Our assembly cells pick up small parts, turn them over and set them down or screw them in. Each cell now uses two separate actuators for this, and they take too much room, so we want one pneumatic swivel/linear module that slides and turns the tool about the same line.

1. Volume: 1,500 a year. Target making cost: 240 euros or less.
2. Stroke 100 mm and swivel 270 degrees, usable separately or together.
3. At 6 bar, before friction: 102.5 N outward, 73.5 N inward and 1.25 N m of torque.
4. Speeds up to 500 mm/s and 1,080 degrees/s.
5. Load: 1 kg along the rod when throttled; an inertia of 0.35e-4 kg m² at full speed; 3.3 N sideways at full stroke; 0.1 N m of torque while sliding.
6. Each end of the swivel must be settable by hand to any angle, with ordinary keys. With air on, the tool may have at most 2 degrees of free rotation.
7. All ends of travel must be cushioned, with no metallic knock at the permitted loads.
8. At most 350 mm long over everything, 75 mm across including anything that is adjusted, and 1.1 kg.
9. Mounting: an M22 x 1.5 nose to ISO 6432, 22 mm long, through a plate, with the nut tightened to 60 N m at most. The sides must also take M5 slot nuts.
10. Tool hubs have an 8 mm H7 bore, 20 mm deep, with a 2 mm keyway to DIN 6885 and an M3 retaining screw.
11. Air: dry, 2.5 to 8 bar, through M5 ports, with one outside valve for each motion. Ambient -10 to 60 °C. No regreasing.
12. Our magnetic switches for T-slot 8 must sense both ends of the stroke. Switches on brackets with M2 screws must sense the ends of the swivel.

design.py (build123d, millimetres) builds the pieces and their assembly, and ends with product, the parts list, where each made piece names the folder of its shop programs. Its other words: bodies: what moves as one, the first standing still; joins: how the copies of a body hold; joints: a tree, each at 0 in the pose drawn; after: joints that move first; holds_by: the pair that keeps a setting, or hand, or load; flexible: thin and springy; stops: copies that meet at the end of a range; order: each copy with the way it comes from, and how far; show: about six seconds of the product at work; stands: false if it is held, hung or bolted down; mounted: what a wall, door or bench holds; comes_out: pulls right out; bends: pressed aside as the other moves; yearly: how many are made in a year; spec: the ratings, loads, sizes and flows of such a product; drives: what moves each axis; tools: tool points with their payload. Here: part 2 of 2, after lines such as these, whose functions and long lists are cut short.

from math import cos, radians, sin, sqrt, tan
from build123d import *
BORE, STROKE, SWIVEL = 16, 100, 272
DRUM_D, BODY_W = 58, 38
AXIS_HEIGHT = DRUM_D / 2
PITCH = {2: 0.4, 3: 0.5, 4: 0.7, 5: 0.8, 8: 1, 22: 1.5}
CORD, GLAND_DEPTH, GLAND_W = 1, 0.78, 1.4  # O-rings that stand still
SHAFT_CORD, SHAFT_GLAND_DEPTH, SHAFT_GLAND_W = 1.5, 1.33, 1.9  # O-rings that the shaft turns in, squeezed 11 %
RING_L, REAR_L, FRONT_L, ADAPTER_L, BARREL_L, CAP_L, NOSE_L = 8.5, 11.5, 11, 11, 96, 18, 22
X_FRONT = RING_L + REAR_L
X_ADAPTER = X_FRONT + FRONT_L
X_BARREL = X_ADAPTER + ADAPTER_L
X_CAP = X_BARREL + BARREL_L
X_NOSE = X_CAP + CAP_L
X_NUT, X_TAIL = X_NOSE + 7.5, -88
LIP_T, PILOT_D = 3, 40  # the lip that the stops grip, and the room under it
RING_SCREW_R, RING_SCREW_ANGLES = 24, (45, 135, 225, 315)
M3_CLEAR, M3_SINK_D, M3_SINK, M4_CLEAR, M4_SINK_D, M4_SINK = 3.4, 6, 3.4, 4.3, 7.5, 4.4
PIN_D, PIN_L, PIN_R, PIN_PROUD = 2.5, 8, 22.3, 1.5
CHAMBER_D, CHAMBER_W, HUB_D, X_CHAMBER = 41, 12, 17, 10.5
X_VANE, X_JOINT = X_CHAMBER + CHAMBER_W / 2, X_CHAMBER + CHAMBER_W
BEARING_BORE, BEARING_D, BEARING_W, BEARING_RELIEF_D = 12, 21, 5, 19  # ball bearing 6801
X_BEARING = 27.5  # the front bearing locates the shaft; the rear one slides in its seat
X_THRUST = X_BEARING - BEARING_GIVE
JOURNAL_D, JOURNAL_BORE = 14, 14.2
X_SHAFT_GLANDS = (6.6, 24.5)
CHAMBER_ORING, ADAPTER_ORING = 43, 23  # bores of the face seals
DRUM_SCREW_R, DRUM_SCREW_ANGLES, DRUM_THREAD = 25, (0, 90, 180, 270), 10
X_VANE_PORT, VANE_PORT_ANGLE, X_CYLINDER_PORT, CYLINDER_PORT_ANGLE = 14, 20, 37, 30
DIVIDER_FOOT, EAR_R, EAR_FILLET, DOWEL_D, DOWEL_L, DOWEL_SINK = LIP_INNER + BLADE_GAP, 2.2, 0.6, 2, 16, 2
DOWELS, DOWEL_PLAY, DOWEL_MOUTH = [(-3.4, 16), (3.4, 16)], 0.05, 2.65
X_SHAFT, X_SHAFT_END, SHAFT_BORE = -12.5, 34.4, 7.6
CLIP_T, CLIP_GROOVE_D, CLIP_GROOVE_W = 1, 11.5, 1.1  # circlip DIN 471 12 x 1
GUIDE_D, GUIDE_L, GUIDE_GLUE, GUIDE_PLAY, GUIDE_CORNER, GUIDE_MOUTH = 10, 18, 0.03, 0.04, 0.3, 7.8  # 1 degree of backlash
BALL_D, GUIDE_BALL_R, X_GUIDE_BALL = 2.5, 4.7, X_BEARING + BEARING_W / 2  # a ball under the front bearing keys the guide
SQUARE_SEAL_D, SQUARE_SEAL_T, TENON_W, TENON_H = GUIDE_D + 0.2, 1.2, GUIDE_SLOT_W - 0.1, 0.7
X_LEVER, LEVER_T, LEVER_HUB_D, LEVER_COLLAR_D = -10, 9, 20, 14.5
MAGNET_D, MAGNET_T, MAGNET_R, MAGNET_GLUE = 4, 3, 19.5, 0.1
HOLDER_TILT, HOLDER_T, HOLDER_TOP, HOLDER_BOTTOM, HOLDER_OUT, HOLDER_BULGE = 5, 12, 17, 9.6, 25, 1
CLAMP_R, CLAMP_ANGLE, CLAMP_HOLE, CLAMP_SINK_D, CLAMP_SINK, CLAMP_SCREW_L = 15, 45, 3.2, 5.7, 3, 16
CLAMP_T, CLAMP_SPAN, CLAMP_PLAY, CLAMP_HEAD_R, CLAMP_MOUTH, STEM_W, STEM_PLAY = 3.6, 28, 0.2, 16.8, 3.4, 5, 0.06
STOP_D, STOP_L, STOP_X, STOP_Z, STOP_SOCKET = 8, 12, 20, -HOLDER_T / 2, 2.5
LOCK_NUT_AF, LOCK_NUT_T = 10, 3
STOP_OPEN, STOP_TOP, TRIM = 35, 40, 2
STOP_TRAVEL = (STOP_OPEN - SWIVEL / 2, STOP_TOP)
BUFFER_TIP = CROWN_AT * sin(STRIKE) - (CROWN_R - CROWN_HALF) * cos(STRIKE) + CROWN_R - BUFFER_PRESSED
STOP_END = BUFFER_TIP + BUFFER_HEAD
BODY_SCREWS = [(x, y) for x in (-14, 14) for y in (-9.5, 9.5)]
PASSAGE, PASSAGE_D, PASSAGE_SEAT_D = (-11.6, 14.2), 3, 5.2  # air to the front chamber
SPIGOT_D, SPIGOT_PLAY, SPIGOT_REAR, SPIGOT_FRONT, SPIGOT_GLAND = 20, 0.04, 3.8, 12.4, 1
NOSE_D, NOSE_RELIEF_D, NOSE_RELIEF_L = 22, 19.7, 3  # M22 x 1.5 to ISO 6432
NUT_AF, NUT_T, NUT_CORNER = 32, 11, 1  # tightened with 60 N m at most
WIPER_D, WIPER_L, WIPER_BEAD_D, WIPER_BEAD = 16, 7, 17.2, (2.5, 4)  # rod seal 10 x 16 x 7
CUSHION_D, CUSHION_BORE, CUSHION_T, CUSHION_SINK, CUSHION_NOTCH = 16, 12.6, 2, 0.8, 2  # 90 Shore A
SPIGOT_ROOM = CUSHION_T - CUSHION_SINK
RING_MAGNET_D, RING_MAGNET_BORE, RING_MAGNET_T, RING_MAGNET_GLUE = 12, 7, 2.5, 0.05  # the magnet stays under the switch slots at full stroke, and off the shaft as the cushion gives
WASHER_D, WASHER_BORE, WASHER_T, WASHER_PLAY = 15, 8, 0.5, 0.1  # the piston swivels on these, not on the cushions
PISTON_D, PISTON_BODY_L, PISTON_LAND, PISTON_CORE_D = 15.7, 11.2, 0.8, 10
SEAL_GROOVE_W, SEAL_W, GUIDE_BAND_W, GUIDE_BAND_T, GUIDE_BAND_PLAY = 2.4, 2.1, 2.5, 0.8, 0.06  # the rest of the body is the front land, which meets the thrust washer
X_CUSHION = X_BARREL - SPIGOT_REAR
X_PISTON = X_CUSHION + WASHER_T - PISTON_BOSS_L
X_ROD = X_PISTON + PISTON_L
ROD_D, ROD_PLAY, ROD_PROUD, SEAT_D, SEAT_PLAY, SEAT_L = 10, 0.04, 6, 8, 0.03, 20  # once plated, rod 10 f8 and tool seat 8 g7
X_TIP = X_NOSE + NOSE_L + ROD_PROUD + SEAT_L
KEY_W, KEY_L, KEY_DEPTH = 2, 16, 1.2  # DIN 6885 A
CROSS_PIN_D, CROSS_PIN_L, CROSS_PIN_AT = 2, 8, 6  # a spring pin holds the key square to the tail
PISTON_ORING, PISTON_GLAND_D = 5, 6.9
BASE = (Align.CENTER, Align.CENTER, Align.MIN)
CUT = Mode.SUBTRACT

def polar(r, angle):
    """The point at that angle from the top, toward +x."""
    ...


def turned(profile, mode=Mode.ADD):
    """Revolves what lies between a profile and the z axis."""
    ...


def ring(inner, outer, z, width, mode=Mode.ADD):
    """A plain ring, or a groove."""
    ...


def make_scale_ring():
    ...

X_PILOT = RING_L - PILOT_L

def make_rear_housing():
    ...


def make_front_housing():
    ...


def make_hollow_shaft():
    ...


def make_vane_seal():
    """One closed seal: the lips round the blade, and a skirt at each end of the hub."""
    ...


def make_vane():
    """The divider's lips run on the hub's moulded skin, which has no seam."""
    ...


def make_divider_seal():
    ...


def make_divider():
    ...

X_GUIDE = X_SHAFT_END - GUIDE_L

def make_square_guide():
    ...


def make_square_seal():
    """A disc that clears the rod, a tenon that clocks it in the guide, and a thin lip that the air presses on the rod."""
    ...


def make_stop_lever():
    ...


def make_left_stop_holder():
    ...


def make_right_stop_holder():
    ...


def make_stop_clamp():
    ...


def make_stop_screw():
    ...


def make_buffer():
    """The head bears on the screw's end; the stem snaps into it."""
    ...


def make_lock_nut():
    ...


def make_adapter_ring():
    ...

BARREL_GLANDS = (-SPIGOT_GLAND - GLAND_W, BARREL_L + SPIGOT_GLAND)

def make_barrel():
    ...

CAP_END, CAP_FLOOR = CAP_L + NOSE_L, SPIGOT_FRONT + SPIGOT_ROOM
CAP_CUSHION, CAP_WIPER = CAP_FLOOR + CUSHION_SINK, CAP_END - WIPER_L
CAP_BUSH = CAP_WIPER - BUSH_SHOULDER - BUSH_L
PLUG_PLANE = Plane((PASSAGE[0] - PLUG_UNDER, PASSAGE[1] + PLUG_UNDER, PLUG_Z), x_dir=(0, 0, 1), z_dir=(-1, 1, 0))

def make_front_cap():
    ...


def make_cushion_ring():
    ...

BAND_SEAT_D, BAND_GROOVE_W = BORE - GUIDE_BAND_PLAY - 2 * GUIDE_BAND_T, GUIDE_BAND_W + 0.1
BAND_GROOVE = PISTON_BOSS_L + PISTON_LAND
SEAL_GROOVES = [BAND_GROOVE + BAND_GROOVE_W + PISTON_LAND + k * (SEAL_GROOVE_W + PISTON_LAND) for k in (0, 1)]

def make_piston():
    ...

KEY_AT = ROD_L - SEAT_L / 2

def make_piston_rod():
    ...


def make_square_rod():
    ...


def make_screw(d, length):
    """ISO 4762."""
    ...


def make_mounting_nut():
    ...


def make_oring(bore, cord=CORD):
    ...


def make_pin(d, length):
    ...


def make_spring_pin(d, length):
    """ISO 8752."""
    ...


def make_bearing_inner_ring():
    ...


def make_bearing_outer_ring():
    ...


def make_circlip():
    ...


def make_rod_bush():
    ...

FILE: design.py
def make_rod_seal():
    """The pressure lips point to -z, the wiper to +z, and a bead snaps into the nose."""
    back, front = WIPER_L - WIPER_BEAD[1] + 0.1, WIPER_L - WIPER_BEAD[0] - 0.1
    with BuildPart() as piece:
        turned([(WIPER_D + 0.5, 0.2), (WIPER_D, 2.4), (WIPER_D, back), (WIPER_BEAD_D - 0.2, back + 0.5), (WIPER_BEAD_D - 0.2, front), (WIPER_D, front), (WIPER_D, 6), (12, 6), (10.8, WIPER_L)])
        turned([(ROD_D - 0.4, 0), (ROD_D - 0.4, 0.6), (ROD_D + 0.2, 2.4), (ROD_D + 0.2, 5.5), (ROD_D - 0.2, WIPER_L)], CUT)
        ring(11.8, 14.4, 0, 2, CUT)
    return piece.part


def make_piston_seal():
    """The lips point to +z."""
    with BuildPart() as piece:
        turned([(BORE - 0.4, 0), (BORE + 0.6, SEAL_W - 0.4), (BORE + 0.2, SEAL_W)])
        turned([(PISTON_CORE_D, 0), (PISTON_CORE_D - 0.3, SEAL_W)], CUT)
        ring(11.8, 14.2, SEAL_W - 1.1, 1.1, CUT)
    return piece.part


def make_piston_magnet():
    with BuildPart() as piece:
        ring(RING_MAGNET_BORE, RING_MAGNET_D, 0, RING_MAGNET_T)
        chamfer(piece.edges().filter_by(GeomType.CIRCLE), 0.2)
    return piece.part


def make_thrust_washer():
    with BuildPart() as piece:
        ring(WASHER_BORE, WASHER_D, 0, WASHER_T)
    return piece.part


def make_guide_band():
    with BuildPart() as piece:
        ring(BAND_SEAT_D, BORE - GUIDE_BAND_PLAY, 0, GUIDE_BAND_W)
        with Locations((BORE / 2, 0)):
            Box(BORE / 2, 0.6, GUIDE_BAND_W, align=BASE, mode=CUT)
    return piece.part


def make_key():
    with BuildPart() as piece:
        with BuildSketch():
            SlotOverall(KEY_L, KEY_W)
        extrude(amount=KEY_W)
    return piece.part


def make_ball():
    with BuildPart() as piece:
        Sphere(BALL_D / 2)
    return piece.part


def make_lever_magnet():
    with BuildPart() as piece:
        turned([(0, 0), (MAGNET_D, 0, 0.15), (MAGNET_D, MAGNET_T, 0.15), (0, MAGNET_T)])
    return piece.part


# ---- Places
def at(station, x=0, y=0):
    """A place at a station along the rod, in the pieces' own x and y."""
    return Plane((station, 0, AXIS_HEIGHT), x_dir=(0, 1, 0), z_dir=(1, 0, 0)).location * Pos(x, y)


def holder_at(side):
    """side: 1 for the left stop, on +y, and -1 for the right one."""
    return at(0) * Rot(0, 0, -side * HOLDER_TILT)


def stop_at(side, height):
    return holder_at(side) * Pos(side * STOP_X, height, STOP_Z) * Rot(-90, 0, 0)


def clamp_at(side):
    return holder_at(side) * Rot(0, 0, -side * CLAMP_ANGLE)


BACK = Rot(0, 180, 0)
SIDES = {"left": 1, "right": -1}

if __name__ == "__main__":
    cap_screw, barrel_screw, drum_screw, clamp_screw, ring_screw = (make_screw(*size) for size in ((4, 25), (4, 16), (3, 25), (3, CLAMP_SCREW_L), (3, 12)))
    inner_ring, outer_ring, circlip, dowel = make_bearing_inner_ring(), make_bearing_outer_ring(), make_circlip(), make_pin(DOWEL_D, DOWEL_L)
    clamp, stop_screw, buffer, lock_nut = make_stop_clamp(), make_stop_screw(), make_buffer(), make_lock_nut()
    cushion, piston_seal, washer = make_cushion_ring(), make_piston_seal(), make_thrust_washer()
    shaft_oring, spigot_oring, passage_oring = make_oring(JOURNAL_D, SHAFT_CORD), make_oring(SPIGOT_D - 2 * CORD), make_oring(PASSAGE_D)
    assembly = Compound(children=[
        at(X_BARREL) * make_barrel(),  # Barrel-1
        at(X_CAP) * make_front_cap(),  # Front cap-1
        at(X_ADAPTER) * make_adapter_ring(),  # Adapter ring-1
        at(X_FRONT) * make_front_housing(),  # Front housing-1
        at(0) * make_rear_housing(),  # Rear housing-1
        at(0) * make_scale_ring(),  # Scale ring-1
        at(X_NUT) * make_mounting_nut(),  # Mounting nut-1
        at(X_CAP) * PLUG_PLANE.location * Pos(0, 0, -BALL_D / 2 - 0.2) * make_ball(),  # Ball plug-1
        at(X_CAP + CAP_BUSH) * make_rod_bush(),  # Rod bush-1
        at(X_CAP + CAP_WIPER) * make_rod_seal(),  # Rod seal-1
        at(X_CUSHION - CUSHION_T) * cushion,  # Cushion ring-1
        at(X_CAP + CAP_CUSHION) * BACK * cushion,  # Cushion ring-2
        *[at(X_BARREL + z + GLAND_W / 2) * spigot_oring for z in BARREL_GLANDS],  # Spigot O-ring
        *[at(x, *PASSAGE) * passage_oring for x in (X_BARREL - GLAND_DEPTH / 2, X_CAP + GLAND_DEPTH / 2)],  # Passage O-ring
        *[at(x + SHAFT_GLAND_W / 2) * shaft_oring for x in X_SHAFT_GLANDS],  # Shaft O-ring
        at(X_JOINT + GLAND_DEPTH / 2) * make_oring(CHAMBER_ORING),  # Chamber O-ring-1
        at(X_ADAPTER - GLAND_DEPTH / 2) * make_oring(ADAPTER_ORING),  # Adapter O-ring-1
        *[at(X_NOSE - M4_SINK, *p) * cap_screw for p in BODY_SCREWS],  # Cap screw
        *[at(X_ADAPTER + M4_SINK, *p) * BACK * barrel_screw for p in BODY_SCREWS],  # Barrel screw
        *[at(X_BARREL - M3_SINK, *polar(DRUM_SCREW_R, a)) * drum_screw for a in DRUM_SCREW_ANGLES],  # Drum screw
        *[at(M3_SINK, *polar(RING_SCREW_R, a)) * BACK * ring_screw for a in RING_SCREW_ANGLES],  # Ring screw
        at(-PIN_PROUD, *polar(PIN_R, 0)) * make_spring_pin(PIN_D, PIN_L),  # Spring pin-1
        at(X_VANE) * make_divider(),  # Divider-1
        at(X_VANE) * make_divider_seal(),  # Divider seal-1
        *[at(X_CHAMBER - DOWEL_SINK, *p) * dowel for p in DOWELS],  # Divider dowel
        *[at(x) * outer_ring for x in (0, X_BEARING)],  # Bearing outer ring
        *[at(x) * inner_ring for x in (0, X_THRUST)],  # Bearing inner ring
        at(X_SHAFT) * make_hollow_shaft(),  # Hollow shaft-1
        at(X_VANE) * make_vane(),  # Vane-1
        at(X_VANE) * make_vane_seal(),  # Vane seal-1
        at(X_GUIDE) * make_square_guide(),  # Square guide-1
        at(X_GUIDE_BALL, 0, GUIDE_BALL_R) * make_ball(),  # Guide ball-1
        at(X_GUIDE - SQUARE_SEAL_T) * make_square_seal(),  # Square seal-1
        at(X_LEVER) * make_stop_lever(),  # Stop lever-1
        at(X_LEVER, 0, -MAGNET_R) * make_lever_magnet(),  # Lever magnet-1
        *[at(x) * circlip for x in (X_LEVER - CLIP_T, X_THRUST + BEARING_W)],  # Circlip
        at(X_TAIL) * make_square_rod(),  # Square rod-1
        at(X_ROD) * make_piston_rod(),  # Piston rod-1
        at(X_PISTON) * make_piston(),  # Piston-1
        at(X_PISTON + SEAL_GROOVES[0] + SEAL_GROOVE_W) * BACK * piston_seal,  # Piston seal-1
        at(X_PISTON + SEAL_GROOVES[1]) * piston_seal,  # Piston seal-2
        at(X_PISTON) * make_piston_magnet(),  # Piston magnet-1
        *[at(x) * washer for x in (X_CUSHION, X_ROD)],  # Thrust washer
        at(X_PISTON + BAND_GROOVE + 0.05) * make_guide_band(),  # Guide band-1
        at(X_ROD - GLAND_W / 2) * make_oring(PISTON_ORING),  # Piston O-ring-1
        at(X_ROD + CROSS_PIN_AT, -CROSS_PIN_L / 2) * Rot(0, 90, 0) * make_spring_pin(CROSS_PIN_D, CROSS_PIN_L),  # Cross pin-1
        Pos(X_ROD + KEY_AT, 0, AXIS_HEIGHT + SEAT_D / 2 - KEY_DEPTH) * make_key(),  # Key-1
        holder_at(1) * make_left_stop_holder(),  # Left stop holder-1
        holder_at(-1) * make_right_stop_holder(),  # Right stop holder-1
        *[clamp_at(s) * Pos(0, 0, LIP_T) * clamp for s in SIDES.values()],  # Stop clamp
        *[clamp_at(s) * Pos(0, CLAMP_R, CLAMP_SINK - HOLDER_T) * BACK * clamp_screw for s in SIDES.values()],  # Clamp screw
        *[stop_at(s, STOP_END) * stop_screw for s in SIDES.values()],  # Stop screw
        *[stop_at(s, BUFFER_TIP) * buffer for s in SIDES.values()],  # Buffer
        *[stop_at(s, HOLDER_TOP) * lock_nut for s in SIDES.values()],  # Lock nut
    ])


def made(name, material, finish, **more):
    return {name: {"folder": name.lower().replace(" ", "_"), "material": material, "finish": finish, **more}}


def thread(male, d, start, end):
    return {"male": male, "d": d, "pitch": PITCH[d], "from": list(start), "to": list(end)}


def copies(name, count):
    return [f"{name}-{k + 1}" for k in range(count)]


def put(what, way, travel):
    return {"put": what if isinstance(what, list) else [what], "from": list(way), "travel": travel}


def along_stop(side, way):
    return [0, *polar(way, side * HOLDER_TILT)]


def stop_steps(name, side):
    k, up = 1 + (side < 0), along_stop(side, 1)
    return [{"group": f"{name} stop screw", "steps": [{"put": [f"Stop screw-{k}"]}, put(f"Buffer-{k}", along_stop(side, -1), 8)]},
            {"group": f"{name} stop", "steps": [{"put": [f"{name.title()} stop holder-1"]}, put(f"@{name} stop screw", up, 12), put(f"Lock nut-{k}", up, 8)]}]


def port_point(station, angle, r=DRUM_D / 2 - 2):
    return list((at(station, *polar(r, angle))).position)


ALUMINIUM, PROFILE, STAINLESS, SILVER = "aluminium 6061-T6", "aluminium 6063-T6", "stainless steel 303", "aluminium"
ON_AXIS, FRONT, REAR, UP = [0, 0, AXIS_HEIGHT], [1, 0, 0], [-1, 0, 0], [0, 0, 1]
CLAMP_LIFT = X_PILOT - LIP_T - CLAMP_T
CLAMP_TURNS = 360 * CLAMP_LIFT / PITCH[3]
CLAMP_SCREW_OUT = 360 * (CLAMP_SCREW_L + CLAMP_SINK - HOLDER_T - LIP_T) / PITCH[3]
TRIM_TURNS, LOCK_NUT_OFF = 360 * TRIM / PITCH[STOP_D], round(360 * (STOP_END + STOP_L - HOLDER_TOP) / PITCH[STOP_D])
STOPS_OPEN = {f"{name} stop": STOP_OPEN for name in SIDES}

product = {
    "name": "Pneumatic swivel/linear module, bore 16, stroke 100, swivel 270",
    "yearly": 1500,
    "pieces": {
        **made("Barrel", PROFILE, SILVER), **made("Front cap", ALUMINIUM, SILVER, threads=[thread(True, NOSE_D, (0, 0, CAP_L + NOSE_RELIEF_L), (0, 0, CAP_END))]),
        **made("Adapter ring", ALUMINIUM, SILVER), **made("Front housing", ALUMINIUM, SILVER), **made("Rear housing", ALUMINIUM, SILVER),
        **made("Scale ring", STAINLESS, "stainless steel"), **made("Stop lever", ALUMINIUM, SILVER),
        **made("Hollow shaft", STAINLESS, "nickel"),
        **made("Piston rod", STAINLESS, "nickel"), **made("Square rod", STAINLESS, "nickel"),
        **made("Piston", "brass C360", "brass"), **made("Square guide", "phosphor bronze", "bronze"),
        **made("Vane", "PA6-GF30", "dark grey plastic"), **made("Divider", "PA6-GF30", "dark grey plastic"),
        **made("Vane seal", "TPU", "grey rubber"), **made("Divider seal", "TPU", "grey rubber"), **made("Square seal", "TPU", "grey rubber"),
        **made("Cushion ring", "TPU", "grey rubber"), **made("Buffer", "TPU", "grey rubber"),
        **made("Left stop holder", "stainless steel 316", "stainless steel", threads=[thread(False, STOP_D, (STOP_X, HOLDER_BOTTOM, STOP_Z), (STOP_X, HOLDER_TOP, STOP_Z))]),
        **made("Right stop holder", "stainless steel 316", "stainless steel", threads=[thread(False, STOP_D, (-STOP_X, HOLDER_BOTTOM, STOP_Z), (-STOP_X, HOLDER_TOP, STOP_Z))]),
        **made("Stop clamp", "stainless steel 420", "stainless steel"),
        **made("Stop screw", STAINLESS, "stainless steel", threads=[thread(True, STOP_D, (0, 0, 0), (0, 0, STOP_L))]),
        **made("Lock nut", STAINLESS, "stainless steel", threads=[thread(False, STOP_D, (0, 0, 0), (0, 0, LOCK_NUT_T))]),
        "Mounting nut": {"bought": "thin hexagon nut DIN 439 M22x1.5", "material": "steel", "finish": "zinc steel", "threads": [thread(False, NOSE_D, (0, 0, 0), (0, 0, NUT_T))]},
        "Cap screw": {"bought": "ISO4762 M4x25", "finish": "zinc steel"}, "Drum screw": {"bought": "ISO4762 M3x25", "finish": "zinc steel"},
        "Barrel screw": {"bought": "ISO4762 M4x16", "finish": "zinc steel"},
        "Ring screw": {"bought": "ISO4762 M3x12", "finish": "zinc steel"}, "Clamp screw": {"bought": "ISO4762 M3x16", "finish": "zinc steel"},
        "Bearing inner ring": {"bought": "BEARING 6801"}, "Bearing outer ring": {"bought": "BEARING 6801"},
        "Circlip": {"bought": "circlip DIN 471 12x1", "material": "spring steel", "finish": "stainless steel", "flexible": True},
        "Spring pin": {"bought": "slotted spring pin ISO 8752 2.5x8", "material": "spring steel", "finish": "stainless steel"},
        "Cross pin": {"bought": "slotted spring pin ISO 8752 2x8", "material": "spring steel", "finish": "stainless steel"},
        "Divider dowel": {"bought": "ISO2338 2x16"}, "Ball plug": {"bought": "BALL 2.5"}, "Guide ball": {"bought": "BALL 2.5"},
        "Key": {"bought": "parallel key DIN 6885 A 2x2x16", "material": "steel", "finish": "steel"},
        "Lever magnet": {"bought": "MAGNET 4x3"},
        "Piston magnet": {"bought": "ring magnet 12x7x2.5, sintered NdFeB N35H, axially magnetised", "material": "NdFeB magnet", "finish": "nickel", "grams": 1.4},
        "Thrust washer": {"bought": "plain thrust washer 8x15x0.5, filled PTFE", "material": "PTFE", "finish": "black plastic"},
        "Guide band": {"bought": "slit piston guide ring 16x14.4x2.5, POM", "material": "acetal (POM)", "finish": "black plastic", "flexible": True},
        "Rod bush": {"bought": "wrapped plain bearing ISO 3547 10x12x12, PTFE lined", "material": "bronze", "finish": "bronze"},
        "Rod seal": {"bought": "pneumatic rod lip seal with wiper 10x16x7, polyurethane", "material": "TPU", "finish": "black rubber"},
        "Piston seal": {"bought": "pneumatic piston lip seal 16x10x2.1, polyurethane", "material": "TPU", "finish": "grey rubber"},
        "Shaft O-ring": {"bought": f"ORING {JOURNAL_D}x{SHAFT_CORD}", "material": "rubber NBR"},
        **{name: {"bought": f"ORING {bore:g}x{CORD}", "material": "rubber NBR"} for name, bore in (
            ("Spigot O-ring", SPIGOT_D - 2 * CORD), ("Passage O-ring", PASSAGE_D), ("Chamber O-ring", CHAMBER_ORING), ("Adapter O-ring", ADAPTER_ORING), ("Piston O-ring", PISTON_ORING))},
    },
    "bodies": {
        "housing": ["Barrel-1"],
        "vane shaft": ["Hollow shaft-1", "Vane-1", "Vane seal-1", "Square guide-1", "Guide ball-1", "Square seal-1", "Stop lever-1", "Lever magnet-1", *copies("Circlip", 2), *copies("Bearing inner ring", 2)],
        "rod": ["Piston rod-1", "Square rod-1", "Piston-1", *copies("Piston seal", 2), "Piston magnet-1", *copies("Thrust washer", 2), "Guide band-1", "Piston O-ring-1", "Cross pin-1", "Key-1"],
        **{body: parts for k, name in enumerate(SIDES, 1) for body, parts in (
            (f"{name} stop", [f"{name.title()} stop holder-1"]), (f"{name} stop screw", [f"Stop screw-{k}", f"Buffer-{k}"]), (f"{name} lock nut", [f"Lock nut-{k}"]),
            (f"{name} clamp screw", [f"Clamp screw-{k}"]), (f"{name} clamp", [f"Stop clamp-{k}"]))},
    },
    "joins": [
        ["Vane-1", "Hollow shaft-1", "overmould"], ["Vane seal-1", "Vane-1", "overmould"], ["Divider seal-1", "Divider-1", "overmould"],
        ["Square guide-1", "Hollow shaft-1", "glue"], ["Piston-1", "Square rod-1", "glue"], ["Square rod-1", "Piston rod-1", "glue"],  # retaining compound
        ["Square seal-1", "Hollow shaft-1", "press"], ["Lever magnet-1", "Stop lever-1", "glue"],
        *[[f"Bearing inner ring-{k}", "Hollow shaft-1", "press"] for k in (1, 2)],
        *[[f"Buffer-{k}", f"Stop screw-{k}", "snap"] for k in (1, 2)],
        ["Spring pin-1", "Scale ring-1", "press"], ["Cross pin-1", "Piston rod-1", "press"],  # these pins are sold oversize and drawn closed
        ["Ball plug-1", "Front cap-1", "press"], ["Rod bush-1", "Front cap-1", "press"], ["Rod seal-1", "Front cap-1", "snap"],
        ["Cushion ring-1", "Adapter ring-1", "press"], ["Cushion ring-2", "Front cap-1", "press"],
        ["Key-1", "Piston rod-1", "press"], ["Piston magnet-1", "Piston-1", "glue"],
    ],
    "joints": [
        {"name": "swivel", "type": "hinge", "on": "housing", "moves": "vane shaft", "at": [X_VANE, 0, AXIS_HEIGHT], "axis": FRONT, "range": [-SWIVEL / 2, SWIVEL / 2], "after": STOPS_OPEN},
        {"name": "stroke", "type": "slide", "on": "vane shaft", "moves": "rod", "at": [X_GUIDE + GUIDE_L / 2, 0, AXIS_HEIGHT], "axis": FRONT, "range": [0, STROKE]},
        # To move a stop, loosen its screw and press it in, which lifts the clamp's teeth. It locks every 5 degrees, and passes the bottom once the lever is turned away
        *[joint for k, (name, s) in enumerate(SIDES.items(), 1) for screw in [list((clamp_at(s) * Pos(0, CLAMP_R)).position)] for joint in (
            {"name": f"{name} stop", "type": "hinge", "on": "housing", "moves": f"{name} stop", "at": ON_AXIS, "axis": [s, 0, 0], "range": list(STOP_TRAVEL),
             "after": {f"{name} clamp screw": CLAMP_TURNS, f"{name} clamp": CLAMP_LIFT}, "holds_by": [f"Stop clamp-{k}", "Scale ring-1"]},
            {"name": f"{name} clamp", "type": "slide", "on": f"{name} stop", "moves": f"{name} clamp", "at": screw, "axis": FRONT, "range": [0, CLAMP_LIFT],
             "after": {f"{name} clamp screw": CLAMP_TURNS}},
            {"name": f"{name} clamp screw", "type": "screw", "on": f"{name} clamp", "moves": f"{name} clamp screw", "at": screw, "axis": REAR, "pitch": PITCH[3],
             "range": [0, CLAMP_SCREW_OUT], "comes_out": True})],
        # To trim an end position, back off the lock nut and turn the stop screw in.
        *[joint for k, (name, s) in enumerate(SIDES.items(), 1) for screw in [list(stop_at(s, HOLDER_TOP).position)] for joint in (
            {"name": f"{name} trim", "type": "screw", "on": f"{name} stop", "moves": f"{name} stop screw", "at": screw, "axis": along_stop(s, -1), "pitch": PITCH[STOP_D],
             "range": [0, TRIM_TURNS], "after": {f"{name} lock nut": TRIM_TURNS}, "holds_by": [f"Lock nut-{k}", f"{name.title()} stop holder-1"]},
            {"name": f"{name} lock nut", "type": "screw", "on": f"{name} stop screw", "moves": f"{name} lock nut", "at": screw, "axis": along_stop(s, 1), "pitch": PITCH[STOP_D],
             "range": [0, LOCK_NUT_OFF], "comes_out": True})],
    ],
    "stops": [
        {"joint": "stroke", "at": 0, "between": ["Thrust washer-1", "Cushion ring-1"]}, {"joint": "stroke", "at": STROKE, "between": ["Thrust washer-2", "Cushion ring-2"]},
        *[stop for k, (name, s) in enumerate(SIDES.items(), 1) for stop in (
            {"joint": "swivel", "at": s * SWIVEL / 2, "between": ["Stop lever-1", f"Buffer-{k}"]},
            {"joint": f"{name} stop", "at": STOP_TRAVEL[0], "between": [f"Buffer-{k}", "Stop lever-1"]},
            {"joint": f"{name} stop", "at": STOP_TRAVEL[1], "between": [f"{name.title()} stop holder-1", "Spring pin-1"]},
            {"joint": f"{name} clamp", "at": 0, "between": [f"Stop clamp-{k}", "Scale ring-1"]},
            {"joint": f"{name} clamp", "at": CLAMP_LIFT, "between": [f"Stop clamp-{k}", "Rear housing-1"]})],
    ],
    "bends": [[buffer, "Stop lever-1"] for buffer in copies("Buffer", 2)],
    # Supply: compressed air, 2.5 to 8 bar, from one outside 5/2 valve for each axis. The module has no electric part and no cable.
    # Rated at 6 bar, peak at 8 bar, before friction. The stroke's figures are outward; it pulls back with 73.5 N and 98 N
    # Permitted load: an inertia of 0.35e-4 kg m2 at full speed, 1 kg when throttled, 3.3 N sideways at full stroke, and 0.1 N m while the rod slides.
    "drives": [
        {"joint": "swivel", "by": ["Rear housing-1", "Vane-1"], "rated": 1.25, "peak": 1.66, "speed": 1080, "brake": False},
        {"joint": "stroke", "by": ["Barrel-1", "Piston-1"], "rated": 102.5, "peak": 136, "speed": 500, "brake": False, "with": "swivel"},  # the piston turns with the vane
    ],
    "tools": [{"on": "Piston rod-1", "at": [X_TIP - SEAT_L / 2, 0, AXIS_HEIGHT], "payload_kg": 1}],
    "order": [
        # Chamber, bore, guide, thrust washers and every seal are greased for life as they go in: lithium soap with PTFE, NLGI 2, fit for polyurethane and NBR.
        {"group": "guide", "steps": [{"put": ["Square guide-1"]}, put("Square seal-1", REAR, 5)]},
        # The vane and both seals are moulded in place, not slid on
        {"group": "rotor", "steps": [{"put": ["Hollow shaft-1"]}, put("Vane-1", FRONT, 30), put("Vane seal-1", FRONT, 30), put("@guide", FRONT, 22), put("Guide ball-1", UP, 5)]},
        {"group": "divider", "steps": [{"put": ["Divider-1"]}, put("Divider seal-1", UP, 15)]},
        {"group": "front half", "steps": [{"put": ["Front housing-1"]}, put("Shaft O-ring-2", FRONT, 10), put("Chamber O-ring-1", REAR, 6), put("Adapter O-ring-1", FRONT, 5)]},
        *[step for name, s in SIDES.items() for step in stop_steps(name, s)],
        {"group": "lever", "steps": [{"put": ["Stop lever-1"]}, put("Lever magnet-1", REAR, 6)]},
        {"group": "vane drive", "steps": [
            {"put": ["Rear housing-1"]}, put("Shaft O-ring-1", FRONT, 20), put("@rotor", FRONT, 40),
            put(copies("Divider dowel", 2), FRONT, 30), put("@divider", FRONT, 30), put("@front half", FRONT, 20),
            put(["Bearing inner ring-2", "Bearing outer ring-2"], FRONT, 10), put("Circlip-2", FRONT, 5), put(["Bearing inner ring-1", "Bearing outer ring-1"], REAR, 20)]},
        {"group": "piston", "steps": [
            {"put": ["Piston-1"]}, put("Piston seal-1", REAR, 14), put("Piston seal-2", FRONT, 6), put("Guide band-1", REAR, 10), put("Thrust washer-1", REAR, 6), put("Piston magnet-1", REAR, 6),
            put("Piston O-ring-1", FRONT, 4)]},
        {"group": "piston and rods", "steps": [
            {"put": ["Square rod-1"]}, put("@piston", FRONT, 32), put("Thrust washer-2", FRONT, 18), put("Piston rod-1", FRONT, 18), put("Cross pin-1", [0, 1, 0], 12)]},
        {"group": "adapter", "steps": [{"put": ["Adapter ring-1"]}, put("Cushion ring-1", FRONT, 10), put("Passage O-ring-1", FRONT, 5)]},
        {"group": "cap", "steps": [
            {"put": ["Front cap-1"]}, put("Ball plug-1", [0, -1, 1], 6), put("Rod bush-1", REAR, 34), put("Cushion ring-2", REAR, 20), put("Rod seal-1", FRONT, 10), put("Passage O-ring-2", REAR, 5)]},
        {"put": ["Barrel-1"]}, put("Spigot O-ring-1", REAR, 6), put("Spigot O-ring-2", FRONT, 18), put("@adapter", REAR, 10), put(copies("Barrel screw", 4), REAR, 24),
        put("@piston and rods", FRONT, 245), put("@cap", FRONT, 70), put(copies("Cap screw", 4), FRONT, 56),
        put("@vane drive", REAR, 130), put(copies("Drum screw", 4), FRONT, 32),
        # Rear face up, the clamps lie in grease on the pilot; each holder's prongs find the stem, and its screw the countersink.
        *[put(f"Stop clamp-{k}", (0, *polar(1, s * (HOLDER_TILT + CLAMP_ANGLE))), 20) for k, s in enumerate(SIDES.values(), 1)],
        put("Scale ring-1", REAR, 100), put(copies("Ring screw", 4), REAR, 20), *[put(f"@{name} stop", REAR, 20) for name in SIDES], put(copies("Clamp screw", 2), REAR, 24),
        put("Spring pin-1", REAR, 10), put("@lever", REAR, 92), put("Circlip-1", REAR, 82),
        put("Mounting nut-1", FRONT, 45), put("Key-1", UP, 5),
    ],
    "show": [
        {"move": {"swivel": -90}, "seconds": 0.6}, {"move": {"stroke": STROKE}, "seconds": 1}, {"move": {"swivel": 90}, "seconds": 1}, {"move": {"stroke": 0}, "seconds": 1},
        {"move": {"swivel": -90, "stroke": STROKE}, "seconds": 1.3}, {"move": {"swivel": 0, "stroke": 0}, "seconds": 1.1},
    ],
    "stands": False,
    "mounted": ["Front cap-1", "Mounting nut-1"],
    "spec": {
        "grams": 980,
        "size": [X_TIP - X_TAIL, DRUM_D, DRUM_D],
        "mates": [["Front cap-1", "M22x1.5"], ["Adapter ring-1", "M5"], ["Rear housing-1", "M5"], ["Piston rod-1", "M3"]],
        "celsius": [-10, 60],
        "loads": [{"joint": "swivel", "newton_metres": 1.66}, {"in": "Barrel-1", "bar": 8}, {"in": "Rear housing-1", "bar": 8},
                  {"on": "Piston rod-1", "newtons": 3.3, "way": [0, 0, -1], "at": [X_TIP - SEAT_L / 2, 0, AXIS_HEIGHT]}],
        "flows": [  # each port fills and empties one closed chamber
            {"of": "air", "bar": 8, "in": port_point(X_CYLINDER_PORT, CYLINDER_PORT_ANGLE), "out": port_point(X_CUSHION - SPIGOT_ROOM / 2, 45, 7.2), "bore": 1},
            {"of": "air", "bar": 8, "in": port_point(X_CYLINDER_PORT, -CYLINDER_PORT_ANGLE), "out": port_point(X_CAP, 0, 6.5), "bore": 1},
            *[{"of": "air", "bar": 8, "in": port_point(X_VANE_PORT, s * VANE_PORT_ANGLE), "out": port_point(X_VANE, s * 90, 14), "bore": 1.5} for s in (-1, 1)],
        ],
    },
}
